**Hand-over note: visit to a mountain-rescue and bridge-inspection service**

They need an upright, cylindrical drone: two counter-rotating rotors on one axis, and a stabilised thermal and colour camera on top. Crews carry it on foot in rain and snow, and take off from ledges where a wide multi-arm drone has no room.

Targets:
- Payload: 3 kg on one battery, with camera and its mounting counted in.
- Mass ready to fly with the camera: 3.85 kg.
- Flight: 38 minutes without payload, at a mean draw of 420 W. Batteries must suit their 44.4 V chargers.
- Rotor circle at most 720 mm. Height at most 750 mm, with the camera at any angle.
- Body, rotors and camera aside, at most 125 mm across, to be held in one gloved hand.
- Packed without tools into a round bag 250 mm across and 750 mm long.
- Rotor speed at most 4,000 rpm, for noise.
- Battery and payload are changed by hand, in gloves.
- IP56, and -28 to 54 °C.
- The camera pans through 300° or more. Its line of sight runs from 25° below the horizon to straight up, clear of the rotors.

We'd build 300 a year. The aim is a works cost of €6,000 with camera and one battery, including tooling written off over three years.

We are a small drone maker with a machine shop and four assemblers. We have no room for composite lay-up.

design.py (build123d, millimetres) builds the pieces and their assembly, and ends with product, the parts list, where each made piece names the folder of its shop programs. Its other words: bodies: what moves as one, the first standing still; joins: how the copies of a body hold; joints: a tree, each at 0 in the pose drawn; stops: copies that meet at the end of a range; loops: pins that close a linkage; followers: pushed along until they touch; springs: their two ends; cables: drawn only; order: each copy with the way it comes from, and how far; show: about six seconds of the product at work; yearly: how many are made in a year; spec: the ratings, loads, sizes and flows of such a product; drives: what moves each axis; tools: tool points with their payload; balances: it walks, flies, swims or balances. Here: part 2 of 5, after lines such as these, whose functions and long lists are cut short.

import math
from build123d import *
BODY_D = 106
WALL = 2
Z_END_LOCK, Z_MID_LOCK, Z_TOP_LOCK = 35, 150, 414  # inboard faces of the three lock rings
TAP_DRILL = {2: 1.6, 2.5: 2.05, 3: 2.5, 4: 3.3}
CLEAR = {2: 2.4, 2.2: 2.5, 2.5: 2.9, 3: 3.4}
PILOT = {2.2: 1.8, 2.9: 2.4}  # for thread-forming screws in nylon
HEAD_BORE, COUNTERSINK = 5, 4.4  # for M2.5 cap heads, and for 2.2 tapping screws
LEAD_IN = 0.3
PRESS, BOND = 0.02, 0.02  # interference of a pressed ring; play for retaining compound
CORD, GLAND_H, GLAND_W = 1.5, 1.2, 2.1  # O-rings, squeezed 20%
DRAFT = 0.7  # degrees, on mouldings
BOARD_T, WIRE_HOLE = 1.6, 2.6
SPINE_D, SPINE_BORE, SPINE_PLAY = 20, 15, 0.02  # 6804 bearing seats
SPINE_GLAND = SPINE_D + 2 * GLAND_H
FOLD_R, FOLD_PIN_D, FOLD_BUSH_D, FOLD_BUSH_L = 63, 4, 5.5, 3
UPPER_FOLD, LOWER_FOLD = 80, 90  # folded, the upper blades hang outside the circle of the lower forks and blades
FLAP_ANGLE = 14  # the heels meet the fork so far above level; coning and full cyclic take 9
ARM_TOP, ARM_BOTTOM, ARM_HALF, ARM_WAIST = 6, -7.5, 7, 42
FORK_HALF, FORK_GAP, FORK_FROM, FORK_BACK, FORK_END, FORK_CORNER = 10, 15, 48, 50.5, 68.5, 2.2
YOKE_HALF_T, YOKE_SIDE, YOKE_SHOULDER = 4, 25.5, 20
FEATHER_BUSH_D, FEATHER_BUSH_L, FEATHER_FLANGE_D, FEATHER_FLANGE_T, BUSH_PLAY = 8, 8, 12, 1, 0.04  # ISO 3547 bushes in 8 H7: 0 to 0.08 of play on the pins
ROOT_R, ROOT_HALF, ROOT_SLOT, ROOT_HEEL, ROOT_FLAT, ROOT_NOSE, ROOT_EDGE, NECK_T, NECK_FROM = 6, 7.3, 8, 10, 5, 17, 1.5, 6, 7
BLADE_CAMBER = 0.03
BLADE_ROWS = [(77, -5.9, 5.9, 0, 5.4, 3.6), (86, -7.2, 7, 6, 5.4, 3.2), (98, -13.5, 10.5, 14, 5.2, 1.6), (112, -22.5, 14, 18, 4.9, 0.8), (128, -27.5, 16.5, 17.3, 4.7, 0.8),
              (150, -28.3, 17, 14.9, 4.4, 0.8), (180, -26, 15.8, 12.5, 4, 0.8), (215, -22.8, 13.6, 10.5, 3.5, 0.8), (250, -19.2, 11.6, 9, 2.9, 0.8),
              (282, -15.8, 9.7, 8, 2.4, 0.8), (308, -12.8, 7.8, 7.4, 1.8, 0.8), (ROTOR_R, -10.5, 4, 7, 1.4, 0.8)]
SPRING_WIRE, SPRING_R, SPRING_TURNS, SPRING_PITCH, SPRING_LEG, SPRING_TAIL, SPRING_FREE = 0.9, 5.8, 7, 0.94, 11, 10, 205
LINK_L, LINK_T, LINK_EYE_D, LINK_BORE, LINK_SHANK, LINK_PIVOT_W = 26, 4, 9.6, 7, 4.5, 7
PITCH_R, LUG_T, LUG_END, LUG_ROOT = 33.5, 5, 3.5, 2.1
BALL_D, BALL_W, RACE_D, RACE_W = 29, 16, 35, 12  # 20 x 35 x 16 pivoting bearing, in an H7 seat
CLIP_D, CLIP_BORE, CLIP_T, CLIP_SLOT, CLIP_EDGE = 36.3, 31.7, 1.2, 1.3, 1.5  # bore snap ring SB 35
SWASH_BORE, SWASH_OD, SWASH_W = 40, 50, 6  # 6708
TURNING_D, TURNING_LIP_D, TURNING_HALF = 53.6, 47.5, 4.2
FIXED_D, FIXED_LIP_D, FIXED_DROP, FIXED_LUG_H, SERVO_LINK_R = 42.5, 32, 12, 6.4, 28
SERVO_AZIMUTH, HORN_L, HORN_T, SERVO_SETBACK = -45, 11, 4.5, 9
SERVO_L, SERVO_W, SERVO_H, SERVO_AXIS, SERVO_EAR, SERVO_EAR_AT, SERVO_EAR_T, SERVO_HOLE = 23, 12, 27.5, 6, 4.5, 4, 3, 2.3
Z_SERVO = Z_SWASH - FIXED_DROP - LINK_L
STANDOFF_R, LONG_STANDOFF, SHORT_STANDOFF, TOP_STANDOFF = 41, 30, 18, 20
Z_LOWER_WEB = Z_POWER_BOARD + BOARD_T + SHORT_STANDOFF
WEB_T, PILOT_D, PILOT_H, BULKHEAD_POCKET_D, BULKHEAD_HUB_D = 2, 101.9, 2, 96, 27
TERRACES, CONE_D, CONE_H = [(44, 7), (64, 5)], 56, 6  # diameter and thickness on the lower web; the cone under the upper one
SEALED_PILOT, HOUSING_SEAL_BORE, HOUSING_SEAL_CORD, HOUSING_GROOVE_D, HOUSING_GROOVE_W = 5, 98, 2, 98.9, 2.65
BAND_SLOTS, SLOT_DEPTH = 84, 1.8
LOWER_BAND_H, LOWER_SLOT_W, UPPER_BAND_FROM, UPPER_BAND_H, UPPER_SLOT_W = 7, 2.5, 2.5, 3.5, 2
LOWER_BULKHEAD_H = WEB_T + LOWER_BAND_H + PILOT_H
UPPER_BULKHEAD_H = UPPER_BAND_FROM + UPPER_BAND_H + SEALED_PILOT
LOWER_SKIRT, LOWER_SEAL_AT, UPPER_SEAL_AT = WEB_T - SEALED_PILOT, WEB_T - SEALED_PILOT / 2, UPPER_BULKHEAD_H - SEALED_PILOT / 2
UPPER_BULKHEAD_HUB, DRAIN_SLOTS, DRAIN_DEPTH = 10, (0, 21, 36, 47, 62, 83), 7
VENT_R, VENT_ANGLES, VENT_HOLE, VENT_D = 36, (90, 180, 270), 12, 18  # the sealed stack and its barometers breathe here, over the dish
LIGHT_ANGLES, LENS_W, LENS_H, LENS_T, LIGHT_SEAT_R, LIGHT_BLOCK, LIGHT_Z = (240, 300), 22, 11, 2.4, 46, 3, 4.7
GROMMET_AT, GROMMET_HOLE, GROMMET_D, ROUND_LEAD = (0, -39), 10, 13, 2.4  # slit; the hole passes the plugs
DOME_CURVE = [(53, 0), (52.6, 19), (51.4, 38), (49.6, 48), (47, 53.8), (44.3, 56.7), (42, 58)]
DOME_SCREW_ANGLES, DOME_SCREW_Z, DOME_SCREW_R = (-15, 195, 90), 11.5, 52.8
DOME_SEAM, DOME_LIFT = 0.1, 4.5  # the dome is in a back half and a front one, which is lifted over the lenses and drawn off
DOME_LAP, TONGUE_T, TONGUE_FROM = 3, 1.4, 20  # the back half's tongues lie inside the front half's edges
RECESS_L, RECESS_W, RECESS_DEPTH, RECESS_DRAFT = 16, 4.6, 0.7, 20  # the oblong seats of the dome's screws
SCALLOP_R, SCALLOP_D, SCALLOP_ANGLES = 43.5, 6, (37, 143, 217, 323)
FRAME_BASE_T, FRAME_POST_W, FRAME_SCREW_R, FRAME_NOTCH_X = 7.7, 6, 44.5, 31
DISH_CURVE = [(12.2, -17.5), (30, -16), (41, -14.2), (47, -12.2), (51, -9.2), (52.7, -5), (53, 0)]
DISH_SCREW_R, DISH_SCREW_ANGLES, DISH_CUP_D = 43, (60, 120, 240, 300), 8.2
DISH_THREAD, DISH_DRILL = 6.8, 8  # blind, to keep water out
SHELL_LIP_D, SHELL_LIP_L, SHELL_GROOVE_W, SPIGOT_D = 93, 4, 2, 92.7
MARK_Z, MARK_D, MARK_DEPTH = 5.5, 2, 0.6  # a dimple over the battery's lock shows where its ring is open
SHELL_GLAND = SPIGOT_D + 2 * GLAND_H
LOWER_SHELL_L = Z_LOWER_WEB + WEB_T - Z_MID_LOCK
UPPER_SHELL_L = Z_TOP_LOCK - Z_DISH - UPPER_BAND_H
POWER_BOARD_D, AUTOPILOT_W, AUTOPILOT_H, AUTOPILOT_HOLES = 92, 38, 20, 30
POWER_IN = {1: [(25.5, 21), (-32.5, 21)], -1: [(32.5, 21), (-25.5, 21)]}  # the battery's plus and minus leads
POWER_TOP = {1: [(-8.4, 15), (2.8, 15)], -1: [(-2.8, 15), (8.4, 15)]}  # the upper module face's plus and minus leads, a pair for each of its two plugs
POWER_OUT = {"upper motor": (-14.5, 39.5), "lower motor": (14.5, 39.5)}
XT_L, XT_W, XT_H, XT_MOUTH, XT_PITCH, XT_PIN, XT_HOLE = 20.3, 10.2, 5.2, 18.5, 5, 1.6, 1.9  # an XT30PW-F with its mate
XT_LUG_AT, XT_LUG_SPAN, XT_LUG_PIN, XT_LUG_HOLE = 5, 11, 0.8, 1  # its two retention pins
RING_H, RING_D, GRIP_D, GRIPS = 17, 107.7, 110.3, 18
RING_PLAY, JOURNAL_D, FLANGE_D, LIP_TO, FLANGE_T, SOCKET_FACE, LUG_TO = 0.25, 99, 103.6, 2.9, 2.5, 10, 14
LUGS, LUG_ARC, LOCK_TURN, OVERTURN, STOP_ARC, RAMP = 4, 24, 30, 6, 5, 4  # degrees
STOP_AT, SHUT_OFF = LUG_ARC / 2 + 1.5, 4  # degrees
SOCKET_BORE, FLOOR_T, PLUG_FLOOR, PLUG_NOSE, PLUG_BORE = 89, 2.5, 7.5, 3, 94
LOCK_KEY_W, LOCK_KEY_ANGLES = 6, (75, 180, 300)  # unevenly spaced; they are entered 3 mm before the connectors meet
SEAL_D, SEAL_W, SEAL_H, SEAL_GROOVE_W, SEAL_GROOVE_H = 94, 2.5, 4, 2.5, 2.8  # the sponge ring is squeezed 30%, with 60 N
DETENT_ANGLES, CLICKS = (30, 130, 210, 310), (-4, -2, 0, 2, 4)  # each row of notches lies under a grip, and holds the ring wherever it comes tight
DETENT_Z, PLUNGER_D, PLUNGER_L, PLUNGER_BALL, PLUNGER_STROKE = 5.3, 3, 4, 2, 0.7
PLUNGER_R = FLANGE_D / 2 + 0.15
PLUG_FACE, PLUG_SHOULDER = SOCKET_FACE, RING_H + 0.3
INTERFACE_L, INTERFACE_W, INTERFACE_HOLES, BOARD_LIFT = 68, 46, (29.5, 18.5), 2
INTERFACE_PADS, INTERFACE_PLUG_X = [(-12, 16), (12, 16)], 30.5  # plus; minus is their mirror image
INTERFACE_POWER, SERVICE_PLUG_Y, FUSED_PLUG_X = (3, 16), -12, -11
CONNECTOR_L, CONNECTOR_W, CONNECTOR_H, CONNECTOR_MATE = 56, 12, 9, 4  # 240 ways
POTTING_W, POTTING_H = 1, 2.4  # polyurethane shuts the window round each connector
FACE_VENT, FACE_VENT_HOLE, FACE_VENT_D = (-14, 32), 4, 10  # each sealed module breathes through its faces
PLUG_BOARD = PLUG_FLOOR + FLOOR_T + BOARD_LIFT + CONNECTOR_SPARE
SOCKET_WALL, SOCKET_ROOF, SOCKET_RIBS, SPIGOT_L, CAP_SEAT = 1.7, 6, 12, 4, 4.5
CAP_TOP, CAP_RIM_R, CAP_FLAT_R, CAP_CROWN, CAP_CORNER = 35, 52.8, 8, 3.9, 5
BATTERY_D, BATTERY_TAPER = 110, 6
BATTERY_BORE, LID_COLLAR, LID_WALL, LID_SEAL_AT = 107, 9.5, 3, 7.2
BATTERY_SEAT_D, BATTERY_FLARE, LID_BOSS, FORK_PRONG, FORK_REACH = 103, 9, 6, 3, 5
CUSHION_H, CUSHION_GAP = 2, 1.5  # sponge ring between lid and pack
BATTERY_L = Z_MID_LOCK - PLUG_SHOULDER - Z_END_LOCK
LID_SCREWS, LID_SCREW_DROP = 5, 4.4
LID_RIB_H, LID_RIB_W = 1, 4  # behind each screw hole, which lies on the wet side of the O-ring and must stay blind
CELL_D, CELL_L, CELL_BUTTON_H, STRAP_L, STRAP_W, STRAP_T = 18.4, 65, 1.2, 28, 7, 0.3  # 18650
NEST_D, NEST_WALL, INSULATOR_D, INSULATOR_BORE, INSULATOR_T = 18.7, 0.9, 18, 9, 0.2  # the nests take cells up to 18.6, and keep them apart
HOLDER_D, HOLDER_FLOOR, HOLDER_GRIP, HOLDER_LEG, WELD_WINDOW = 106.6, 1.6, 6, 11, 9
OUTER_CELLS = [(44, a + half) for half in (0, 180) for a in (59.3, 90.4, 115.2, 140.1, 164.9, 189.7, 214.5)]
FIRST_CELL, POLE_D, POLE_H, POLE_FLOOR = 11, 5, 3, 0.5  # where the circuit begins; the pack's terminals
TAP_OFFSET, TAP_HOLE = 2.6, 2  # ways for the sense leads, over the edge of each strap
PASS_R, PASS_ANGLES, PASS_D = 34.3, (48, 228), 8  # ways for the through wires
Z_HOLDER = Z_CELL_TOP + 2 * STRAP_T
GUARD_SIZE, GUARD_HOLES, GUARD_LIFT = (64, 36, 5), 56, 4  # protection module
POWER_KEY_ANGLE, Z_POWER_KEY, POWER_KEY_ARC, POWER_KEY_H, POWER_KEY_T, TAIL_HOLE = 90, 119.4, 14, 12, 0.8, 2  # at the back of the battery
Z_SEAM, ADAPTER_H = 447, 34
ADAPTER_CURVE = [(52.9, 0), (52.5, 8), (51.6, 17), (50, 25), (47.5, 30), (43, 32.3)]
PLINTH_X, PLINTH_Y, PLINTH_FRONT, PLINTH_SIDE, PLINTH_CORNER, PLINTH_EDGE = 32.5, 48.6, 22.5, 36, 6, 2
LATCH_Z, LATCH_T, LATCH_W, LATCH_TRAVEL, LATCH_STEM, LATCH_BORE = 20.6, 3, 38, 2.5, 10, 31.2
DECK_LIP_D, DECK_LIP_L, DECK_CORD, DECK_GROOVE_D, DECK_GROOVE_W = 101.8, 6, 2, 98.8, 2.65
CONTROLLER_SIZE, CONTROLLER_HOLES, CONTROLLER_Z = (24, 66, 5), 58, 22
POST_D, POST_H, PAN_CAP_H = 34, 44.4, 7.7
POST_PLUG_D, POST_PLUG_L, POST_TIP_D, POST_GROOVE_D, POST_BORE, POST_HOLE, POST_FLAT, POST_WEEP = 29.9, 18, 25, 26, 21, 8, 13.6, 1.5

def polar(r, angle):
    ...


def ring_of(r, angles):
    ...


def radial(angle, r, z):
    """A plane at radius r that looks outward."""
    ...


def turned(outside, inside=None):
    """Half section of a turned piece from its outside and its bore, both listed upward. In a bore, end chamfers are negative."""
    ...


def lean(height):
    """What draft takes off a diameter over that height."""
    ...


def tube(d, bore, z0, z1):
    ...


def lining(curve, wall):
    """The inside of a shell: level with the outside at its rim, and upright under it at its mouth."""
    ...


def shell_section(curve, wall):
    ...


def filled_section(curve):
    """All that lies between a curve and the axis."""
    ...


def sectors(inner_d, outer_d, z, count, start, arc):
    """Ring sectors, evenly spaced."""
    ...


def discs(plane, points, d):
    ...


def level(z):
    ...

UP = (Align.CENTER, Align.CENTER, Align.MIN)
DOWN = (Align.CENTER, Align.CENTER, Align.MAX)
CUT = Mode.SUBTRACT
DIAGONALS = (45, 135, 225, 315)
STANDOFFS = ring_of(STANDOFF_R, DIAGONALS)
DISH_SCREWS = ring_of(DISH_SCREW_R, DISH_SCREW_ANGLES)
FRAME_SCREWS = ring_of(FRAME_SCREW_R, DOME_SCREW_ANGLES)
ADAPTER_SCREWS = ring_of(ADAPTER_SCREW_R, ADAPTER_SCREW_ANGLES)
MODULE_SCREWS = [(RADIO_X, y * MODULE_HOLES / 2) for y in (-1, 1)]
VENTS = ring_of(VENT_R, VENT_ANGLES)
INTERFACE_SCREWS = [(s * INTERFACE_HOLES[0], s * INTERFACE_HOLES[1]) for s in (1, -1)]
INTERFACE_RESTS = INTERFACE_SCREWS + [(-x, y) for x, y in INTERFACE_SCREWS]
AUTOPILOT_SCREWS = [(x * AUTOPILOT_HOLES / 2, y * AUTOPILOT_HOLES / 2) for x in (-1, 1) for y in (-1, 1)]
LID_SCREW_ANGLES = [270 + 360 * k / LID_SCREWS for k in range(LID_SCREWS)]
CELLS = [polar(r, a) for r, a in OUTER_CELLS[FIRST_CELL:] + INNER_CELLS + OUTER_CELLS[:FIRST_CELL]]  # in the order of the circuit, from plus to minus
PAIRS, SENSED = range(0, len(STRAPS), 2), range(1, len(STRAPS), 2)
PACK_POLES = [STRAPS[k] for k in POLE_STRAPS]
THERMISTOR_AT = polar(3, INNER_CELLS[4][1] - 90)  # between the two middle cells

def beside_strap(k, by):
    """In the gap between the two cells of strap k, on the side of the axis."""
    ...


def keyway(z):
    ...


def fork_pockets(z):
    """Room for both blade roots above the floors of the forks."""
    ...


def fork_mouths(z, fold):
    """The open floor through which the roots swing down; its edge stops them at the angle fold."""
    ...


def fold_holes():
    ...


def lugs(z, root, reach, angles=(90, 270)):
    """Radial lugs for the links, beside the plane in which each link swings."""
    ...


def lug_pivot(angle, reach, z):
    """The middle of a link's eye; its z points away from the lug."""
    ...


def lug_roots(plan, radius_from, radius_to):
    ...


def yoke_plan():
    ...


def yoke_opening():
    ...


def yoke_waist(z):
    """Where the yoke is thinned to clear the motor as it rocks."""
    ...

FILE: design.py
def make_yoke():
    with BuildPart() as yoke:
        extrude(yoke_plan(), ARM_TOP - ARM_BOTTOM)
        for side in (1, -1):
            extrude(yoke_waist(side * YOKE_HALF_T), side * 5, mode=CUT)
        extrude(yoke_opening(), 10, both=True, mode=CUT)
        extrude(fork_pockets(-ROOT_R), 20, mode=CUT)
        extrude(fork_mouths(-ROOT_R, LOWER_FOLD), -5, mode=CUT)
        extrude(fold_holes(), 2 * FORK_HALF, both=True, mode=CUT)
        extrude(discs(Plane.YZ, [(0, 0)], FEATHER_BUSH_D), FORK_END, both=True, mode=CUT)
        for a in (90, 270):
            extrude(discs(lug_pivot(a, PITCH_R, 0), [(0, 0)], 2.5), -10, mode=CUT)
    return yoke.part


def blade_line(row, u):
    """A point (y, z) of a section's mean line; u runs from the trailing edge, 0, to the leading edge, 1."""
    trail, lead, pitch = row[1:4]
    y = trail + (lead - trail) * u
    return y, y * math.tan(math.radians(pitch)) + 4 * BLADE_CAMBER * (lead - trail) * u * (1 - u) * min(pitch / 6, 1)


def blade_section(row):
    stations = (0, 0.15, 0.35, 0.55, 0.72, 0.86, 0.95, 1)
    fullness = (0, 0.1, 0.34, 0.72, 1, 0.96, 0.66, 0)  # the mass lies well forward, against flutter
    thickness, edge = row[4:]
    top, bottom = ([(y, z + side * (edge + (thickness - edge) * f) / 2) for (y, z), f in zip((blade_line(row, u) for u in stations), fullness)] for side in (1, -1))
    with BuildSketch(Plane.YZ.offset(row[0] - FOLD_R)) as section:
        with BuildLine():
            Spline(*top)
            Line(top[-1], bottom[-1])
            Spline(*bottom[::-1])
            Line(bottom[0], top[0])
        make_face()
    return section.sketch


def make_upper_blade(plain=False):
    """Turns anticlockwise from above. The origin is on the fold pin; the spring lies between the root's cheeks. plain: as moulded."""
    heel, back = ROOT_R * math.tan(math.radians(FLAP_ANGLE / 2)), ROOT_HEEL - lean(ROOT_R / 3)
    with BuildPart() as blade:
        with BuildSketch():
            with Locations(*[(0, side * (ROOT_HALF + ROOT_SLOT / 2) / 2) for side in (1, -1)]):
                Rectangle(3 * ROOT_NOSE, ROOT_HALF - ROOT_SLOT / 2)
        extrude(amount=ROOT_R, both=True, taper=1)
        with BuildSketch(Plane.XZ):
            Polygon((-back, (back - heel) * math.tan(math.radians(FLAP_ANGLE)) - ROOT_R), (-heel, -ROOT_R), (ROOT_FLAT + 3, -ROOT_R), (ROOT_NOSE, -NECK_T / 2), (ROOT_NOSE, NECK_T / 2),
                    (ROOT_FLAT, ROOT_R), (-3, ROOT_R), (-ROOT_HEEL, 0), align=None)
        extrude(amount=ROOT_HALF + 1, both=True, mode=Mode.INTERSECT)
        with BuildSketch(Plane.YZ):
            RectangleRounded(2 * ROOT_HALF + 0.1, 2 * ROOT_R, ROOT_EDGE)
        extrude(amount=2 * ROOT_NOSE, both=True, mode=Mode.INTERSECT)
        with Locations(((NECK_FROM + ROOT_NOSE) / 2, 0, 0)):
            Box(ROOT_NOSE - NECK_FROM, ROOT_SLOT + 1, NECK_T)
        loft([blade_section(row) for row in BLADE_ROWS])
        if not plain:
            extrude(discs(Plane.XZ, [(0, 0)], FOLD_BUSH_D), ROOT_HALF, both=True, mode=CUT)
    return blade.part


def make_lower_blade():
    with BuildPart() as blade:
        add(mirror(make_upper_blade(), Plane.XZ, mode=Mode.PRIVATE))
    return blade.part


# leg and tail leave the coil at these slopes, and end on the blade's neck and on the fork's floor
SPRING_DIP = math.degrees(math.atan2(SPRING_R, SPRING_LEG) - math.asin((NECK_T + SPRING_WIRE) / 2 / math.hypot(SPRING_R, SPRING_LEG)))
SPRING_SLOPE = math.degrees(math.atan2(SPRING_R, SPRING_TAIL) + math.asin((ROOT_R - SPRING_WIRE / 2) / math.hypot(SPRING_R, SPRING_TAIL)))
SPRING_WRAP = 360 * SPRING_TURNS + SPRING_DIP + SPRING_SLOPE
SPRING_HALF = SPRING_PITCH * SPRING_WRAP / 360 / 2
SPRING_LEG_ROOT = (SPRING_R * math.sin(math.radians(SPRING_DIP)), -SPRING_HALF, SPRING_R * math.cos(math.radians(SPRING_DIP)))
SPRING_LEG_WAY = (math.cos(math.radians(SPRING_DIP)), 0, -math.sin(math.radians(SPRING_DIP)))
SPRING_LEG_TIP = tuple(p + SPRING_LEG * w for p, w in zip(SPRING_LEG_ROOT, SPRING_LEG_WAY))
SPRING_TAIL_ROOT = (-SPRING_R * math.sin(math.radians(SPRING_SLOPE)), SPRING_HALF, SPRING_R * math.cos(math.radians(SPRING_SLOPE)))
SPRING_TAIL_WAY = (-math.cos(math.radians(SPRING_SLOPE)), 0, -math.sin(math.radians(SPRING_SLOPE)))
SPRING_TAIL_TIP = tuple(p + SPRING_TAIL * w for p, w in zip(SPRING_TAIL_ROOT, SPRING_TAIL_WAY))


def make_fold_spring():
    steps, along = 18 * SPRING_TURNS, (0.2, 0.4, 0.7, 1)
    coil = [(x, SPRING_HALF * (2 * k / steps - 1), z) for k in range(steps + 1) for z, x in [polar(SPRING_R, SPRING_DIP - SPRING_WRAP * k / steps)]]
    leg, tail = ([Vector(root) + Vector(heading) * length * share for share in along]
                 for root, heading, length in ((SPRING_LEG_ROOT, SPRING_LEG_WAY, SPRING_LEG), (SPRING_TAIL_ROOT, SPRING_TAIL_WAY, SPRING_TAIL)))
    with BuildPart() as spring:
        with BuildLine():
            wire = Spline(*leg[::-1], *coil, *tail)
        with BuildSketch(Plane(wire @ 0, z_dir=wire % 0)):
            Circle(SPRING_WIRE / 2)
        sweep()
    return spring.part


# ================================================================ swashplate
def turning_ring_plan():
    with BuildSketch() as plan:
        Circle(TURNING_D / 2)
        add(lugs(0, TURNING_D / 2 - 3, PITCH_R))
        fillet(lug_roots(plan, TURNING_D / 2 - 0.1, TURNING_D / 2 + 0.1), LUG_ROOT)
    return plan.sketch


def make_turning_ring():
    with BuildPart() as ring:
        extrude(turning_ring_plan(), TURNING_HALF, both=True)
        revolve(turned([(SWASH_OD + BOND, -TURNING_HALF, -LEAD_IN), (SWASH_OD + BOND, SWASH_W / 2), (TURNING_LIP_D, SWASH_W / 2), (TURNING_LIP_D, TURNING_HALF)]), Axis.Z, mode=CUT)
        for a in (90, 270):
            extrude(discs(lug_pivot(a, PITCH_R, 0), [(0, 0)], 2.5), -10, mode=CUT)
    return ring.part


FIXED_BOTTOM, FIXED_LUG_TOP, FIXED_TOP = -FIXED_DROP - FIXED_LUG_H / 2, -FIXED_DROP + FIXED_LUG_H / 2, RACE_W / 2 + CLIP_SLOT + CLIP_EDGE
FIXED_OUT = [(FIXED_D, FIXED_BOTTOM), (FIXED_D, -SWASH_W / 2), (SWASH_BORE - BOND, -SWASH_W / 2), (SWASH_BORE - BOND, FIXED_TOP, 0.5)]
FIXED_IN = [(FIXED_D - 5, FIXED_BOTTOM), (FIXED_D - 5, -RACE_W / 2 - WALL), (FIXED_LIP_D, -RACE_W / 2 - WALL), (FIXED_LIP_D, -RACE_W / 2), (RACE_D + BOND, -RACE_W / 2), (RACE_D + BOND, FIXED_TOP, -0.5)]
# each servo link's plane; z points away from its servo
SERVO_PLANES = (Plane((0, 0, 0), x_dir=(1, 0, 0), z_dir=(0, -1, 0)), Plane((0, 0, 0), x_dir=(0, -1, 0), z_dir=(1, 0, 0)))


def fixed_ring_plan():
    with BuildSketch(level(FIXED_BOTTOM)) as plan:
        Circle(FIXED_D / 2)
        with Locations(Pos(0, (LINK_PIVOT_W + LUG_T) / 2), Pos(-(LINK_PIVOT_W + LUG_T) / 2, 0) * Rot(0, 0, -90)):
            Rectangle(SERVO_LINK_R + LUG_END, LUG_T, align=(Align.MIN, Align.CENTER))
        fillet(lug_roots(plan, FIXED_D / 2 - 0.1, FIXED_D / 2 + 0.1), LUG_ROOT)
    return plan.sketch


def make_fixed_ring():
    with BuildPart() as ring:
        revolve(turned(FIXED_OUT), Axis.Z)
        extrude(fixed_ring_plan(), FIXED_LUG_H)
        revolve(turned(FIXED_IN), Axis.Z, mode=CUT)
        extrude(discs(level(RACE_W / 2), [(0, 0)], CLIP_D), CLIP_SLOT, mode=CUT)
        for plane in SERVO_PLANES:
            extrude(discs(plane.shift_origin((0, 0, -FIXED_DROP)), [(SERVO_LINK_R, 0)], 2.5), -10, mode=CUT)
    return ring.part


def make_link():
    with BuildPart() as link:
        with BuildSketch() as plan:
            with Locations((LINK_L / 2, 0)):
                Rectangle(LINK_L, LINK_SHANK)
            with Locations((0, 0), (LINK_L, 0)):
                Circle(LINK_EYE_D / 2)
            fillet([v for v in plan.vertices() if abs(abs(v.Y) - LINK_SHANK / 2) < 0.01], 4)
            with Locations((0, 0), (LINK_L, 0)):
                Circle((LINK_BORE - PRESS) / 2, mode=CUT)
        extrude(amount=LINK_T / 2, both=True)
    return link.part


SERVO_HOLES = (-SERVO_AXIS - SERVO_HOLE, SERVO_L - SERVO_AXIS + SERVO_HOLE)


def servo_place(k, z):
    """The output of servo k on the top of its case."""
    plane = SERVO_PLANES[k].shift_origin((0, 0, z))
    return Rot(0, 0, SERVO_AZIMUTH) * plane.location * Pos(SERVO_LINK_R - HORN_L, 0, -SERVO_SETBACK)

def make_servo_frame():
    """Stands on the lower web: two ear posts for each servo, screwed from outside, and three posts for the dome."""
    floor = Z_LOWER_WEB + WEB_T
    axis, top = Z_SERVO - floor, Z_SERVO - floor + SERVO_W / 2
    ears = SERVO_SETBACK + SERVO_EAR_AT + SERVO_EAR_T
    x0 = SERVO_LINK_R - HORN_L
    with BuildPart() as frame:
        with Locations(*[Rot(0, 0, a) for a in DOME_SCREW_ANGLES]):
            with Locations((FRAME_SCREW_R - 3, 0, 0)):
                Box(12, FRAME_POST_W, top + 1, align=(Align.MIN, Align.CENTER, Align.MIN))
        revolve(turned([(BULKHEAD_POCKET_D - 0.6, 0), (BULKHEAD_POCKET_D - 0.6, LOWER_BAND_H + PILOT_H + 0.5), (2 * (DOME_SCREW_R - WALL) - 0.1, LOWER_BAND_H + PILOT_H + 3),
                        (2 * (DOME_SCREW_R - WALL) - 0.3, top + 1)]), Axis.Z, mode=Mode.INTERSECT)
        revolve(tube(TERRACES[0][0], BULKHEAD_HUB_D + 0.6, 0, FRAME_BASE_T), Axis.Z)
        with Locations(Rot(0, 0, DOME_SCREW_ANGLES[2]) * Pos(BULKHEAD_HUB_D / 2 + 2, 0, 0)):
            Box(FRAME_SCREW_R - BULKHEAD_HUB_D / 2, FRAME_POST_W, FRAME_BASE_T, align=(Align.MIN, Align.CENTER, Align.MIN))
        for k, plane in enumerate(SERVO_PLANES):
            up = 1 if plane.y_dir.Z > 0 else -1
            with BuildSketch(Plane(Rot(0, 0, SERVO_AZIMUTH) * plane.offset(-ears).location)):
                with Locations((x0 - SERVO_AXIS + SERVO_L / 2, up * top / 2)):
                    Rectangle(SERVO_L + 2 * SERVO_EAR + 2, top)
                with Locations((x0 - SERVO_AXIS + SERVO_L / 2, up * (top + FRAME_BASE_T))):
                    Rectangle(SERVO_L + 0.4, 2 * top, mode=CUT)
            extrude(amount=-FRAME_POST_W)
            with Locations(servo_place(k, axis) * Pos(SERVO_L / 2 - SERVO_AXIS, 0, 0)):
                Box(SERVO_L + 0.4, SERVO_W + 4, SERVO_H + 1, align=DOWN, mode=CUT)
            with Locations(servo_place(k, axis) * Pos(FRAME_NOTCH_X - x0, 0, 0)):
                Box(ROUND_LEAD + 1.6, SERVO_W + 2 * ROUND_LEAD + 2, SERVO_H, align=DOWN, mode=CUT)
            extrude(discs(Plane(servo_place(k, axis)), [(x, 0) for x in SERVO_HOLES], CLEAR[2]), SERVO_SETBACK - ears - FRAME_POST_W, mode=CUT)
            extrude(discs(Plane(servo_place(k, axis)).offset(SERVO_SETBACK - ears - FRAME_POST_W), [(x, 0) for x in SERVO_HOLES], COUNTERSINK), -SERVO_H, mode=CUT)
        for d, thickness in TERRACES:
            Cylinder(d / 2 + 0.3, thickness - WEB_T + 0.3, align=UP, mode=CUT)
        extrude(discs(Plane.XY, FRAME_SCREWS, PILOT[2.2]), 6, mode=CUT)
        for a in DOME_SCREW_ANGLES:
            extrude(discs(radial(a, DOME_SCREW_R, LOWER_BAND_H + DOME_SCREW_Z), [(0, 0)], PILOT[2.2]), -7.5, mode=CUT)
    return frame.part


# ================================================================ bulkheads and housings
SLOT_ANGLES = [270 + 360 * (k + 0.5) / BAND_SLOTS for k in range(BAND_SLOTS)]
LOWER_SLOT_ANGLES = [a for a in SLOT_ANGLES if all(abs((a - light + 180) % 360 - 180) > 14 for light in LIGHT_ANGLES)]
LOWER_BULKHEAD_OUT = [(PILOT_D, LOWER_SKIRT, LEAD_IN), (PILOT_D, WEB_T), (BODY_D, WEB_T), (BODY_D, WEB_T + LOWER_BAND_H), (PILOT_D - 0.2, WEB_T + LOWER_BAND_H), (PILOT_D - 0.2, LOWER_BULKHEAD_H, LEAD_IN)]
LOWER_BULKHEAD_IN = [(BULKHEAD_POCKET_D, LOWER_SKIRT), (BULKHEAD_POCKET_D, 0), (SPINE_D, 0), (SPINE_D, LOWER_BULKHEAD_H - GLAND_W),
                     (SPINE_GLAND, LOWER_BULKHEAD_H - GLAND_W), (SPINE_GLAND, LOWER_BULKHEAD_H, -0.2)]
UPPER_BULKHEAD_OUT = [(BULKHEAD_HUB_D, -UPPER_BULKHEAD_HUB), (BULKHEAD_HUB_D, -CONE_H), (CONE_D, 0), (PILOT_D - 0.4, 0, LEAD_IN), (PILOT_D - 0.4, UPPER_BAND_FROM), (BODY_D, UPPER_BAND_FROM),
                      (BODY_D, UPPER_BAND_FROM + UPPER_BAND_H), (PILOT_D, UPPER_BAND_FROM + UPPER_BAND_H), (PILOT_D, UPPER_BULKHEAD_H, LEAD_IN)]
UPPER_BULKHEAD_IN = [(SPINE_GLAND, -UPPER_BULKHEAD_HUB, -0.2), (SPINE_GLAND, GLAND_W - UPPER_BULKHEAD_HUB), (SPINE_D, GLAND_W - UPPER_BULKHEAD_HUB), (SPINE_D, UPPER_BULKHEAD_H)]


def band_slots(z, angles, width, depth=SLOT_DEPTH):
    with BuildSketch(level(z)) as slots:
        with Locations(*[Rot(0, 0, a) * Pos(BODY_D / 2, 0) for a in angles]):
            SlotOverall(2 * depth, width)
    return slots.sketch


def seal_groove(z):
    return tube(BODY_D, HOUSING_GROOVE_D, z - HOUSING_GROOVE_W / 2, z + HOUSING_GROOVE_W / 2)


# the floors of the lower bulkhead's pocket from the top down: what each leaves standing round the spine, and its height
POCKET_FLOORS = list(zip([BULKHEAD_HUB_D] + [d for d, _ in TERRACES], [thickness for _, thickness in TERRACES] + [WEB_T]))


def lower_pocket(island, z):
    with BuildSketch(level(z)) as pocket:
        Circle(BULKHEAD_POCKET_D / 2)
        with Locations(*[Rot(0, 0, a) * Pos(LIGHT_SEAT_R - LIGHT_BLOCK + 10, 0) for a in LIGHT_ANGLES]):
            Rectangle(20, 60, mode=CUT)
        fillet([v for v in pocket.vertices() if v.Y < -1], 6)
        Circle(island / 2, mode=CUT)
    return pocket.sketch


def light_notches(z, angles=LIGHT_ANGLES):
    with BuildSketch(level(z)) as notches:
        with Locations(*[Rot(0, 0, a) * Pos(LIGHT_SEAT_R + 6, 0) for a in angles]):
            RectangleRounded(12, LENS_W + 0.1, 1.4)
    return notches.sketch


def make_lower_bulkhead():
    with BuildPart() as bulkhead:
        revolve(turned(LOWER_BULKHEAD_OUT, LOWER_BULKHEAD_IN), Axis.Z)
        revolve(seal_groove(LOWER_SEAL_AT), Axis.Z, mode=CUT)
        for island, z in POCKET_FLOORS:
            extrude(lower_pocket(island, z), LOWER_BULKHEAD_H, mode=CUT)
        extrude(light_notches(WEB_T), LOWER_BULKHEAD_H, mode=CUT)
        extrude(band_slots(WEB_T, LOWER_SLOT_ANGLES, LOWER_SLOT_W), LOWER_BULKHEAD_H, mode=CUT)
        extrude(band_slots(WEB_T, [SLOT_ANGLES[k] for k in DRAIN_SLOTS], LOWER_SLOT_W, DRAIN_DEPTH), LOWER_BULKHEAD_H, mode=CUT)
        extrude(keyway(0), LOWER_BULKHEAD_H, mode=CUT)
        extrude(discs(Plane.XY, STANDOFFS, CLEAR[3]), WEB_T, mode=CUT)
        extrude(discs(Plane.XY, FRAME_SCREWS, CLEAR[2.2]), WEB_T, mode=CUT)
        extrude(discs(Plane.XY, [GROMMET_AT], GROMMET_HOLE), WEB_T, mode=CUT)
    return bulkhead.part


def upper_pocket():
    with BuildSketch(level(WEB_T)) as pocket:
        Circle(BULKHEAD_POCKET_D / 2)
        with Locations(*[Rot(0, 0, a) * Pos(DISH_SCREW_R + 4, 0) for a in DISH_SCREW_ANGLES]):
            SlotCenterToCenter(8, 6, mode=CUT)
        fillet([v for v in pocket.vertices() if abs(math.hypot(v.X, v.Y) - BULKHEAD_POCKET_D / 2) < 0.01 and abs(v.Y) > 1], 3.2)
    return pocket.sketch


def make_upper_bulkhead():
    with BuildPart() as bulkhead:
        revolve(turned(UPPER_BULKHEAD_OUT, UPPER_BULKHEAD_IN), Axis.Z)
        revolve(seal_groove(UPPER_SEAL_AT), Axis.Z, mode=CUT)
        extrude(upper_pocket(), UPPER_BULKHEAD_H, mode=CUT)
        extrude(band_slots(0, SLOT_ANGLES, UPPER_SLOT_W), UPPER_BULKHEAD_H, mode=CUT)
        extrude(keyway(0), 20, both=True, mode=CUT)
        extrude(discs(Plane.XY, STANDOFFS, CLEAR[3]), WEB_T, mode=CUT)
        extrude(discs(Plane.XY, MODULE_SCREWS, CLEAR[2]), WEB_T, mode=CUT)
        extrude(discs(Plane.XY, VENTS, VENT_HOLE), WEB_T, mode=CUT)
        extrude(discs(Plane.XY, DISH_SCREWS, 2.5), DISH_THREAD, mode=CUT)
        extrude(discs(Plane.XY, DISH_SCREWS, TAP_DRILL[2.5]), DISH_DRILL, mode=CUT)
    return bulkhead.part


def light_window(angle):
    with BuildSketch(radial(angle, LIGHT_SEAT_R, 0)) as window:
        Trapezoid(LENS_W + 1.1, 2 * (LENS_H - LOWER_BAND_H + 0.1), 86.7, rotation=-90)
    return window.sketch


def screw_recess(angle):
    with BuildSketch(radial(angle, DOME_SCREW_R - RECESS_DEPTH, DOME_SCREW_Z)) as recess:
        SlotOverall(RECESS_L, RECESS_W, rotation=90)
    return recess.sketch


def dome_side(way, y=0):
    """All that lies behind (1) or before (-1) the dome's seam, which leans for the moulds."""
    with BuildPart() as side:
        with Locations(Pos(0, y, 0) * Rot(-DRAFT, 0, 0)):
            Box(2 * BODY_D, BODY_D, 2 * BODY_D, align=(Align.CENTER, Align.MIN if way > 0 else Align.MAX, Align.CENTER))
    return side.part


def dome_tongues():
    with BuildPart() as front:
        add(dome_side(-1, DOME_SEAM))
        revolve(filled_section(lining(DOME_CURVE, WALL + DOME_SEAM)), Axis.Z, mode=CUT)
    with BuildPart() as tongues:
        with BuildSketch(level(TONGUE_FROM)):
            Rectangle(2 * BODY_D, 2 * DOME_LAP)
        extrude(amount=DOME_CURVE[-1][1] - TONGUE_FROM, taper=-DRAFT)
        revolve(filled_section(lining(DOME_CURVE, WALL / 2)), Axis.Z, mode=Mode.INTERSECT)
        revolve(filled_section(lining(DOME_CURVE, WALL + TONGUE_T)), Axis.Z, mode=CUT)
        Cylinder(DOME_CURVE[-1][0] + WALL / 2, BODY_D, align=UP, mode=CUT)
        add(front.part, mode=CUT)
    return tongues.part


def make_lower_dome(plain):
    """Both halves as one. plain: as moulded, before the holes are drilled."""
    with BuildPart() as dome:
        revolve(shell_section(DOME_CURVE, WALL), Axis.Z)
        extrude(discs(level(DOME_CURVE[-1][1] - 8), ring_of(SCALLOP_R, SCALLOP_ANGLES), SCALLOP_D), 10, taper=-1, mode=CUT)
        for a in LIGHT_ANGLES:
            extrude(light_window(a), 10, mode=CUT)
        for a in DOME_SCREW_ANGLES:
            extrude(screw_recess(a), WALL, taper=-RECESS_DRAFT, mode=CUT)
        for a in () if plain else DOME_SCREW_ANGLES:
            extrude(discs(radial(a, BODY_D / 2, DOME_SCREW_Z), [(0, 0)], CLEAR[2.2]), -4, mode=CUT)
    return dome.part


def make_front_dome(plain=False):
    with BuildPart() as half:
        add(make_lower_dome(plain))
        add(dome_side(1), mode=CUT)
    return half.part


def make_back_dome(plain=False):
    with BuildPart() as half:
        add(make_lower_dome(plain))
        add(dome_side(-1, DOME_SEAM), mode=CUT)
        add(dome_tongues())
    return half.part


def make_upper_dish():
    seat = -UPPER_BAND_FROM
    with BuildPart() as dish:
        extrude(discs(level(seat), DISH_SCREWS, DISH_CUP_D), -15, taper=-1)
        revolve(filled_section(lining(DISH_CURVE, WALL / 2)), Axis.Z, mode=Mode.INTERSECT)
        revolve(shell_section(DISH_CURVE, WALL), Axis.Z)
        extrude(discs(level(seat - WALL), DISH_SCREWS, HEAD_BORE), -15, taper=-1, mode=CUT)
        extrude(discs(level(seat), DISH_SCREWS, CLEAR[2.5]), -5, mode=CUT)
    return dish.part


SHELL_GROOVE = ((SHELL_LIP_L - SHELL_GROOVE_W) / 2, (SHELL_LIP_L + SHELL_GROOVE_W) / 2)  # closed on both sides, for the socket's O-ring
SHELL_LIP = [(SHELL_LIP_D, 0, -0.2), (SHELL_LIP_D, SHELL_LIP_L)]


def shell_steps(length):
    bore = BODY_D - 2 * WALL
    return [(BODY_D, 0, LEAD_IN), (BODY_D, length)], [*SHELL_LIP, (bore, SHELL_LIP_L), (bore, length, -LEAD_IN)]


def make_shell(length):
    with BuildPart() as shell:
        revolve(turned(*shell_steps(length)), Axis.Z)
        revolve(tube(SHELL_GLAND, SPIGOT_D, *SHELL_GROOVE), Axis.Z, mode=CUT)
    return shell.part


LOCK_MARK = radial(270 - LOCK_TURN, BODY_D / 2, MARK_Z)


def make_lower_shell():
    with BuildPart() as shell:
        add(make_shell(LOWER_SHELL_L))
        with Locations(LOCK_MARK.location):
            Cone(0, MARK_D / 2, MARK_DEPTH, align=DOWN, mode=CUT)
    return shell.part


def make_upper_shell():
    return make_shell(UPPER_SHELL_L)


def make_light_lens():
    with BuildPart() as lens:
        revolve(tube(BODY_D, BODY_D - 2 * LENS_T, 0, LENS_H), Axis.Z)
        with Locations((BODY_D / 2, 0, 0)):
            Box(20, LENS_W, LENS_H, align=UP, mode=Mode.INTERSECT)
    return lens.part


XT_PINS = [(0, -XT_PITCH / 2), (0, XT_PITCH / 2)]  # plus, minus; the plug's leads leave along +x
XT_LUGS = [(XT_LUG_AT, side * XT_LUG_SPAN / 2) for side in (1, -1)]
POWER_SOCKETS = [Pos(*at) * Rot(0, 0, -90) for at in POWER_OUT.values()]
INTERFACE_SOCKETS = [Pos(side * INTERFACE_POWER[0], INTERFACE_POWER[1]) * Rot(0, 0, 90 - side * 90) for side in (1, -1)]


def plug_holes(sockets):
    with BuildSketch() as holes:
        for pins, d in ((XT_PINS, XT_HOLE), (XT_LUGS, XT_LUG_HOLE)):
            with Locations(*sockets), Locations(*pins):
                Circle(d / 2)
    return holes.sketch


def make_power_board():
    with BuildPart() as board:
        with BuildSketch():
            Circle(POWER_BOARD_D / 2)
            with Locations(*STANDOFFS):
                Circle(1.6, mode=CUT)
            with Locations(*AUTOPILOT_SCREWS):
                Circle(1.1, mode=CUT)
            with Locations(*POWER_IN[1], *POWER_IN[-1], *POWER_TOP[1], *POWER_TOP[-1]):
                Circle(WIRE_HOLE / 2, mode=CUT)
            add(plug_holes(POWER_SOCKETS), mode=CUT)
        extrude(amount=BOARD_T)
    return board.part


# ================================================================ module locks
RING_BORE, RING_LIP = FLANGE_D + 2 * RING_PLAY, JOURNAL_D + 2 * RING_PLAY


def lug_wedges():
    """The four sectors in which the lugs lie. Their sides lean, because the halves of the mould shut on each other there."""
    spread = (LUG_TO + 1) * math.tan(math.radians(SHUT_OFF))
    with BuildPart() as wedges:
        with BuildSketch(level(-1)) as plan:
            with PolarLocations(0, LUGS):
                Polygon(*[polar(r, side * LUG_ARC / 2) for r, side in ((30, -1), (70, -1), (70, 1), (30, 1))], align=None)
            offset(amount=spread, kind=Kind.INTERSECTION)
        extrude(plan.sketch, RING_H + 2, taper=SHUT_OFF)
    return wedges.part


def lug_ramps():
    """All that lies outward of the slopes on which the lugs of ring and plug meet."""
    with BuildPart() as ramps:
        with PolarLocations(JOURNAL_D / 2, LUGS), Locations(Pos(0, 0, LUG_TO) * Rot(RAMP, 0, 0)):
            Box(20, 40, 5, align=UP)
    return ramps.part


def ring_pockets():
    """Between the lugs the ring is open outward, down to its lip."""
    with BuildPart() as pockets:
        revolve(turned([(RING_BORE, LIP_TO), (RING_BORE + lean(RING_H - LIP_TO), RING_H)], [(SOCKET_BORE, LIP_TO), (SOCKET_BORE, RING_H)]), Axis.Z)
        add(lug_wedges(), mode=CUT)
    return pockets.part


def ring_windows():
    """Under each lug the lip is left out, so that the mould needs no slides."""
    with BuildPart() as windows:
        revolve(turned([(RING_BORE + lean(LUG_TO + 1), 0), (RING_BORE, LUG_TO + 1)], [(SOCKET_BORE, 0), (SOCKET_BORE, LUG_TO + 1)]), Axis.Z)
        add(lug_wedges(), mode=Mode.INTERSECT)
        add(lug_ramps(), mode=CUT)
    return windows.part


def make_lock_ring():
    with BuildPart() as ring:
        with BuildSketch(level(RING_H)):
            Circle(RING_D / 2)
            add(sectors(RING_D - 1, GRIP_D, 0, GRIPS, 90 / GRIPS, 180 / GRIPS))
        extrude(amount=0.2 - RING_H, taper=DRAFT)
        Cylinder(RING_LIP / 2, RING_H, align=UP, mode=CUT)
        add(ring_pockets(), mode=CUT)
        add(ring_windows(), mode=CUT)
        extrude(sectors(RING_LIP, RING_D - 2, LIP_TO, LUGS, STOP_AT, STOP_ARC), FLANGE_T, dir=(0, 0, 1))
        for click in CLICKS:
            with BuildSketch(level(LIP_TO)):
                with Locations(*[Rot(0, 0, a + click) * Pos(PLUNGER_R + PLUNGER_STROKE - PLUNGER_BALL / 2, 0) for a in DETENT_ANGLES]):
                    Rectangle(PLUNGER_BALL, PLUNGER_BALL, rotation=45)
            extrude(amount=RING_H, taper=-DRAFT, mode=CUT)
    return ring.part


def connector_window(z):
    with BuildSketch(level(z)) as window:
        RectangleRounded(CONNECTOR_L + 2 * POTTING_W, CONNECTOR_W + 2 * POTTING_W, POTTING_W)
    return window.sketch


def make_connector_potting():
    with BuildPart() as potting:
        extrude(connector_window(0), POTTING_H)
        Box(CONNECTOR_L, CONNECTOR_W, POTTING_H, align=UP, mode=CUT)
    return potting.part


SOCKET_SCREWS = [(-x, y) for x, y in INTERFACE_SCREWS]
BOSS_D, BOSS_H, BOSS_PILOT = 5, 2, 5.5  # for the interface boards' screws


def make_lock_socket(plain=False):
    """plain: as moulded, before the detents' holes are drilled."""
    skirt, floor, draft = JOURNAL_D - 2 * SOCKET_WALL, SOCKET_FACE - SEAL_GROOVE_H, lean(SEAL_GROOVE_H)
    with BuildPart() as socket:
        revolve(turned([(0, 0), (SOCKET_BORE, 0), (SOCKET_BORE + lean(SPIGOT_L), -SPIGOT_L), (SPIGOT_D - lean(SPIGOT_L), -SPIGOT_L, 2 * LEAD_IN), (SPIGOT_D + lean(SOCKET_ROOF), SOCKET_ROOF),
                        (skirt - lean(SOCKET_ROOF), SOCKET_ROOF), (skirt, 0), (JOURNAL_D, 0), (JOURNAL_D, LIP_TO), (JOURNAL_D - lean(SOCKET_FACE - LIP_TO), SOCKET_FACE)],
                       [(0, FLOOR_T), (SOCKET_BORE, FLOOR_T), (SOCKET_BORE + lean(SOCKET_FACE - FLOOR_T), SOCKET_FACE, -LEAD_IN)]), Axis.Z)
        extrude(sectors(JOURNAL_D - 1, FLANGE_D, LIP_TO, LUGS, STOP_AT + STOP_ARC + OVERTURN, 360 / LUGS - LOCK_TURN - STOP_ARC - OVERTURN), FLANGE_T, dir=(0, 0, 1))
        revolve(turned(*[[(SEAL_D + s * SEAL_GROOVE_W, floor), (SEAL_D + s * (SEAL_GROOVE_W + draft), SOCKET_FACE)] for s in (1, -1)]), Axis.Z, mode=CUT)
        with BuildSketch(level(FLOOR_T)):
            with Locations(*[Rot(0, 0, a) * Pos(SOCKET_BORE / 2 - 0.6, 0) for a in LOCK_KEY_ANGLES]):
                Rectangle(2.8, LOCK_KEY_W)
        extrude(amount=SOCKET_FACE - FLOOR_T - 0.4, taper=DRAFT)
        for a in DETENT_ANGLES:
            extrude(sectors(JOURNAL_D - 1, FLANGE_D - 0.1, LIP_TO + 1, 1, a - 3.2, 6.4), 4)
            extrude(sectors(SPIGOT_D - 1, skirt + 1, SOCKET_ROOF, 1, a - 2.6, 5.2), SOCKET_ROOF - LIP_TO, dir=(0, 0, -1), taper=DRAFT)
        extrude(sectors(SPIGOT_D - 1, skirt + 1, SOCKET_ROOF, SOCKET_RIBS, 19, 2), SOCKET_ROOF, dir=(0, 0, -1), taper=DRAFT)
        extrude(discs(Plane.XY, INTERFACE_SCREWS, 3), -BOARD_LIFT)
        extrude(discs(Plane.XY, SOCKET_SCREWS, BOSS_D), -BOARD_LIFT)
        extrude(discs(level(FLOOR_T), SOCKET_SCREWS, BOSS_D), BOSS_H + 0.3)
        extrude(discs(level(-BOARD_LIFT), SOCKET_SCREWS, PILOT[2.2]), BOSS_PILOT, mode=CUT)
        extrude(connector_window(0), FLOOR_T, mode=CUT)
        extrude(discs(Plane.XY, [FACE_VENT], FACE_VENT_HOLE), FLOOR_T, mode=CUT)
        extrude(discs(Plane.XY, STANDOFFS, CLEAR[3]), FLOOR_T, mode=CUT)
        for a in () if plain else DETENT_ANGLES:
            extrude(discs(radial(a, PLUNGER_R - PLUNGER_L, DETENT_Z), [(0, 0)], PLUNGER_D + 0.1), PLUNGER_L + 1, mode=CUT)
    return socket.part


NOSE_D, NOSE_BORE, PLUG_TOP = SOCKET_BORE - 0.5, SOCKET_BORE - 4.1, PLUG_FLOOR + FLOOR_T
TURNING_STOCK = 0.6  # on the diameter of a moulded face that is then turned for an O-ring


def make_plug(wired):
    """The male half of a lock, which battery, cap and adapter all begin with."""
    ledge, tip = PLUG_FACE + 2.2, NOSE_D - lean(PLUG_FACE - PLUG_NOSE)
    with BuildPart() as plug:
        extrude(sectors(JOURNAL_D - 2, FLANGE_D, LUG_TO + 1, LUGS, -LUG_ARC / 2, LUG_ARC), LUG_TO + 1 - PLUG_FACE, dir=(0, 0, -1), taper=DRAFT)
        add(lug_ramps(), mode=CUT)
        revolve(turned([(tip, PLUG_NOSE, 0.5), (NOSE_D, PLUG_FACE), (JOURNAL_D - lean(PLUG_SHOULDER - PLUG_FACE), PLUG_FACE), (JOURNAL_D, PLUG_SHOULDER)],
                       [(NOSE_BORE, PLUG_NOSE), (NOSE_BORE - lean(PLUG_FLOOR - PLUG_NOSE), PLUG_FLOOR), (0, PLUG_FLOOR), (0, PLUG_TOP), (NOSE_D - 4, PLUG_TOP), (NOSE_D - 2, ledge),
                        (PLUG_BORE - lean(PLUG_SHOULDER - ledge), ledge), (PLUG_BORE, PLUG_SHOULDER)]), Axis.Z)
        with Locations(*[Rot(0, 0, a) * Pos(SOCKET_BORE / 2 - 2, 0, PLUG_TOP) for a in LOCK_KEY_ANGLES]):
            Box(2 * WALL, LOCK_KEY_W + 2 * WALL, ledge - PLUG_TOP, align=UP)
        with BuildSketch(level(PLUG_FACE)):
            with Locations(*[Rot(0, 0, a) * Pos(SOCKET_BORE / 2, 0) for a in LOCK_KEY_ANGLES]):
                Rectangle(4.8, LOCK_KEY_W + 0.6)
        extrude(amount=PLUG_NOSE - PLUG_FACE, taper=-DRAFT, mode=CUT)
        with Locations((0, 0, PLUG_NOSE)), PolarLocations(NOSE_D / 2, len(DIAGONALS), DIAGONALS[0]):
            Box(6, 7.4, 2.4, align=UP, mode=CUT)  # room for the socket's screws
        if wired:
            extrude(discs(level(PLUG_TOP), INTERFACE_RESTS, BOSS_D), PLUG_BOARD - PLUG_TOP)
            extrude(discs(level(PLUG_FLOOR), INTERFACE_SCREWS, BOSS_D), -BOSS_H)
            extrude(discs(level(PLUG_BOARD), INTERFACE_SCREWS, PILOT[2.2]), -BOSS_PILOT, mode=CUT)
            extrude(connector_window(PLUG_FLOOR), FLOOR_T, mode=CUT)
            extrude(discs(level(PLUG_FLOOR), [FACE_VENT], FACE_VENT_HOLE), FLOOR_T, mode=CUT)
    return plug.part


def plug_hollow(bore, end):
    """The inside of what stands on a plug, from its shoulder to an end of that bore."""
    step = PLUG_SHOULDER + WALL
    return [(PLUG_BORE, PLUG_SHOULDER), (PLUG_BORE + lean(WALL), step), (bore - lean(end - step), step), (bore, end)]


CAP_BORE = BODY_D - 2 * WALL


def make_cap_plug():
    end = PLUG_SHOULDER + CAP_SEAT
    with BuildPart() as plug:
        add(make_plug(False))
        revolve(turned([(CAP_BORE - 0.15, PLUG_SHOULDER), (CAP_BORE - 0.15 - lean(CAP_SEAT), end, LEAD_IN)],
                       [(PLUG_BORE, PLUG_SHOULDER), (PLUG_BORE, PLUG_SHOULDER + WALL), (CAP_BORE - 4, PLUG_SHOULDER + WALL), (CAP_BORE - 4, end)]), Axis.Z)
        extrude(discs(level(PLUG_FLOOR), [(0, 0)], SOCKET_BORE - 12), FLOOR_T, mode=CUT)  # room for the connector
    return plug.part


def cap_inside(wall):
    """The hollow under a wall of that thickness."""
    r, top = CAP_RIM_R - wall, CAP_TOP - wall
    with BuildSketch(Plane.XZ) as section:
        with BuildLine() as line:
            crown = TangentArc((CAP_FLAT_R, top), (r, top - CAP_CROWN), tangent=(1, 0))
            Polyline(crown @ 1, (BODY_D / 2 - wall, PLUG_SHOULDER), (0, PLUG_SHOULDER), (0, top), crown @ 0)
            fillet(line.vertices().sort_by_distance((r, top - CAP_CROWN, 0))[0], CAP_CORNER - wall)
        make_face()
    return section.sketch


def make_end_cap():
    with BuildPart() as cap:
        revolve(cap_inside(0), Axis.Z)
        revolve(cap_inside(WALL + 0.4), Axis.Z, mode=CUT)
        revolve(turned([(CAP_BORE, PLUG_SHOULDER), (CAP_BORE - lean(CAP_SEAT), PLUG_SHOULDER + CAP_SEAT)]), Axis.Z, mode=CUT)
    return cap.part


def make_interface_board():
    with BuildPart() as board:
        with BuildSketch():
            RectangleRounded(INTERFACE_L, INTERFACE_W, 4)
            with Locations(*INTERFACE_SCREWS):
                Circle(1.25, mode=CUT)
            with Locations(*[(x, side * y) for x, y in INTERFACE_PADS for side in (1, -1)]):
                Circle(WIRE_HOLE / 2, mode=CUT)
            add(plug_holes(INTERFACE_SOCKETS), mode=CUT)
        extrude(amount=BOARD_T)
    return board.part


# ================================================================ battery
BATTERY_OUT = [(BODY_D, 0), (BATTERY_D, BATTERY_TAPER), (BATTERY_D, BATTERY_L)]
BATTERY_IN = [*SHELL_LIP, (BATTERY_SEAT_D, SHELL_LIP_L), (BATTERY_BORE, BATTERY_FLARE), (BATTERY_BORE, BATTERY_L, -LEAD_IN)]
LID_COLLAR_D = BATTERY_BORE - 0.2
LID_BOSS_R = (PLUG_BORE + LID_BOSS) / 2 + 0.1

def make_battery_shell():
    with BuildPart() as shell:
        revolve(turned(BATTERY_OUT, BATTERY_IN), Axis.Z)
        revolve(tube(SHELL_GLAND, SPIGOT_D, *SHELL_GROOVE), Axis.Z, mode=CUT)
        with Locations(*[radial(a, BATTERY_D / 2, BATTERY_L - LID_SCREW_DROP).location for a in LID_SCREW_ANGLES]):
            CounterSinkHole(CLEAR[2.2] / 2, COUNTERSINK / 2, 3, 90)
        extrude(discs(radial(POWER_KEY_ANGLE, BATTERY_D / 2, Z_POWER_KEY - Z_END_LOCK), [(0, 0)], TAIL_HOLE), -3, mode=CUT)
    return shell.part


LID_END, LID_GROOVE = PLUG_SHOULDER + LID_COLLAR, [PLUG_SHOULDER + LID_SEAL_AT + side * GLAND_W / 2 for side in (-1, 1)]
LID_OUT = [(LID_COLLAR_D, PLUG_SHOULDER), (LID_COLLAR_D, LID_END, 0.6)]
LID_PILOTS, LID_PILOT_L = [radial(a, BATTERY_D / 2, PLUG_SHOULDER + LID_SCREW_DROP) for a in LID_SCREW_ANGLES], 6.6


def make_battery_lid(plain=False):
    """plain: as moulded, before collar and groove are turned and the screw holes drilled."""
    blank = [(LID_COLLAR_D + TURNING_STOCK + lean(LID_COLLAR), PLUG_SHOULDER), (LID_COLLAR_D + TURNING_STOCK, LID_END)]
    with BuildPart() as lid:
        add(make_plug(True))
        revolve(turned(blank if plain else LID_OUT, plug_hollow(LID_COLLAR_D - 2 * LID_WALL, LID_END)), Axis.Z)
        with BuildSketch(level(PLUG_SHOULDER + WALL / 2)):
            with Locations(*[Rot(0, 0, a) * Pos(LID_BOSS_R, 0) for a in LID_SCREW_ANGLES]):
                Rectangle(LID_BOSS, LID_BOSS)
        extrude(amount=LID_COLLAR - WALL / 2, taper=DRAFT)
        with BuildSketch(level(PLUG_FACE + WALL)):
            with Locations(*[Rot(0, 0, a) * Pos(PLUG_BORE / 2, 0) for a in LID_SCREW_ANGLES]):
                Rectangle(2 * LID_RIB_H, LID_RIB_W)
        extrude(amount=LID_END - PLUG_FACE - WALL, taper=DRAFT)
        if not plain:
            for pilot in LID_PILOTS:
                extrude(discs(pilot, [(0, 0)], PILOT[2.2]), -LID_PILOT_L, mode=CUT)
            revolve(tube(BATTERY_D, BATTERY_BORE - 2 * GLAND_H, *LID_GROOVE), Axis.Z, mode=CUT)
    return lid.part


def cell_nests(z):
    """The pegs between the cells. They end where they would be too thin to sinter, and leave room for the straps and the sense leads."""
    with BuildSketch(level(z)) as nests:
        Circle(HOLDER_D / 2 - 0.2)
        with Locations(*CELLS):
            Circle(NEST_D / 2, mode=CUT)
        with Locations(*ring_of(PASS_R, PASS_ANGLES)):
            Circle(PASS_D / 2 + 0.2, mode=CUT)
        for k, a in enumerate(CELLS):
            for n, b in enumerate(CELLS[:k]):
                if k - n == 1 or math.dist(a, b) < NEST_D + NEST_WALL:
                    with Locations(Pos((Vector(a) + Vector(b)) / 2) * Rot(0, 0, math.degrees(math.atan2(a[1] - b[1], a[0] - b[0])))):
                        Rectangle(math.dist(a, b), STRAP_W + 0.3, mode=CUT)
        with Locations(*[Rot(0, 0, a) * Pos(HOLDER_D / 2, 0) for _, a in OUTER_CELLS]):
            Rectangle(6, 8.6, mode=CUT)
    return Sketch([peg for peg in nests.faces() if peg.area > 20])


def holder_floor():
    with BuildSketch() as floor:
        Circle(HOLDER_D / 2)
        with Locations(*CELLS):
            Circle(WELD_WINDOW / 2, mode=CUT)
        with Locations(*ring_of(PASS_R, PASS_ANGLES)):
            Circle(PASS_D / 2, mode=CUT)
    return floor.sketch


def make_lower_cell_holder():
    rim, foot = BATTERY_SEAT_D - 0.4, SHELL_LIP_L - HOLDER_LEG
    with BuildPart() as holder:
        extrude(holder_floor(), HOLDER_FLOOR)
        extrude(cell_nests(HOLDER_FLOOR), HOLDER_GRIP)
        revolve(tube(rim, rim - 2 * WALL, foot, 0), Axis.Z)
        extrude(discs(level(HOLDER_FLOOR), STANDOFFS, 6.6), -HOLDER_LEG - HOLDER_FLOOR)
        with PolarLocations((STANDOFF_R + rim / 2 - 1) / 2, len(DIAGONALS), DIAGONALS[0]):
            Box(rim / 2 - 1 - STANDOFF_R, WALL, -foot - 0.5, align=DOWN)
        extrude(discs(level(-HOLDER_LEG), STANDOFFS, PILOT[2.9]), 8.5, mode=CUT)
    return holder.part


Z_CUSHION = Z_MID_LOCK - PLUG_SHOULDER - LID_COLLAR - CUSHION_GAP


def make_upper_cell_holder():
    """Its forks straddle the lid's bosses, so that neither the pack nor the socket under it can turn in the shell."""
    skirt, fork, inner = Z_CUSHION - Z_HOLDER, LID_BOSS + 0.4, LID_BOSS_R - LID_BOSS / 2
    screws = [(s * GUARD_HOLES / 2, 0) for s in (1, -1)]
    with BuildPart() as holder:
        extrude(holder_floor(), HOLDER_FLOOR)
        extrude(cell_nests(0), -HOLDER_GRIP)
        revolve(tube(HOLDER_D, HOLDER_D - 2 * SEAL_W, HOLDER_FLOOR, skirt), Axis.Z)
        with Locations(*[Rot(0, 0, a) * Pos(inner, 0, HOLDER_FLOOR) for a in LID_SCREW_ANGLES]):
            Box(HOLDER_D / 2 - 1.5 - inner, fork + 2 * FORK_PRONG, skirt - HOLDER_FLOOR, align=(Align.MIN, Align.CENTER, Align.MIN))
            with Locations(*[(0, side * (fork + FORK_PRONG) / 2) for side in (1, -1)]):
                Box(FORK_PRONG - 0.5, FORK_PRONG, skirt - HOLDER_FLOOR + CUSHION_GAP + FORK_REACH, align=(Align.MIN, Align.CENTER, Align.MIN))
        extrude(discs(Plane.XY, screws, 6), HOLDER_FLOOR + GUARD_LIFT + 1)
        extrude(discs(level(HOLDER_FLOOR + GUARD_LIFT + 1), screws, PILOT[2.2]), -5.4, mode=CUT)
        extrude(discs(Plane.XY, PACK_POLES, POLE_D + 0.6), HOLDER_FLOOR, mode=CUT)
        extrude(discs(Plane.XY, [THERMISTOR_AT, *[beside_strap(k, TAP_OFFSET) for k in SENSED]], TAP_HOLE), HOLDER_FLOOR, mode=CUT)
        extrude(discs(radial(POWER_KEY_ANGLE, HOLDER_D / 2, Z_POWER_KEY - Z_HOLDER), [(0, 0)], TAIL_HOLE + 0.6), -4, mode=CUT)
    return holder.part


# ================================================================ camera adapter
BASE_TOP, BASE_BORE = Z_SEAM - Z_TOP_LOCK, BODY_D - 2 * WALL
BASE_SEAT = [(BASE_BORE, BASE_TOP - DECK_LIP_L - 1), (BASE_BORE, BASE_TOP, -0.5)]


def make_adapter_base(plain=False):
    """plain: as moulded, before the seal's seat is bored."""
    pillars, rim = [(0, s * CONTROLLER_HOLES / 2) for s in (1, -1)], 2 * ADAPTER_CURVE[0][0]
    with BuildPart() as base:
        add(make_plug(True))
        revolve(turned([(rim + lean(BASE_TOP - PLUG_SHOULDER), PLUG_SHOULDER), (rim, BASE_TOP, 0.3)], plug_hollow(BASE_BORE - TURNING_STOCK, BASE_TOP)), Axis.Z)
        extrude(discs(level(PLUG_TOP), pillars, BOSS_D), CONTROLLER_Z - PLUG_TOP, taper=DRAFT)
        extrude(discs(level(CONTROLLER_Z), pillars, PILOT[2.2]), -BOSS_PILOT, mode=CUT)
        extrude(discs(level(PLUG_FLOOR), ADAPTER_SCREWS, CLEAR[2.2]), FLOOR_T, mode=CUT)
        if not plain:
            revolve(turned(BASE_SEAT), Axis.Z, mode=CUT)
    return base.part


def plinth_plan(z, by=0):
    quarter = [(PLINTH_X - by, PLINTH_SIDE - by / 2), (PLINTH_FRONT - by / 2, PLINTH_Y - by)]
    half = quarter + [(-x, y) for x, y in quarter[::-1]]
    with BuildSketch(level(z)) as plan:
        Polygon(*half, *[(-x, -y) for x, y in half], align=None)
        fillet(plan.vertices(), PLINTH_CORNER - by)
    return plan.sketch


def post_bore(z, play):
    with BuildSketch(level(z)) as bore:
        Circle(POST_PLUG_D / 2 + play)
        with Locations((0, -POST_FLAT - play)):
            Rectangle(POST_D, 5, align=(Align.CENTER, Align.MAX), mode=CUT)
    return bore.sketch


LATCH_FRONT, LATCH_BACK = -LATCH_W / 2 - LATCH_TRAVEL, LATCH_W / 2 - LATCH_TRAVEL
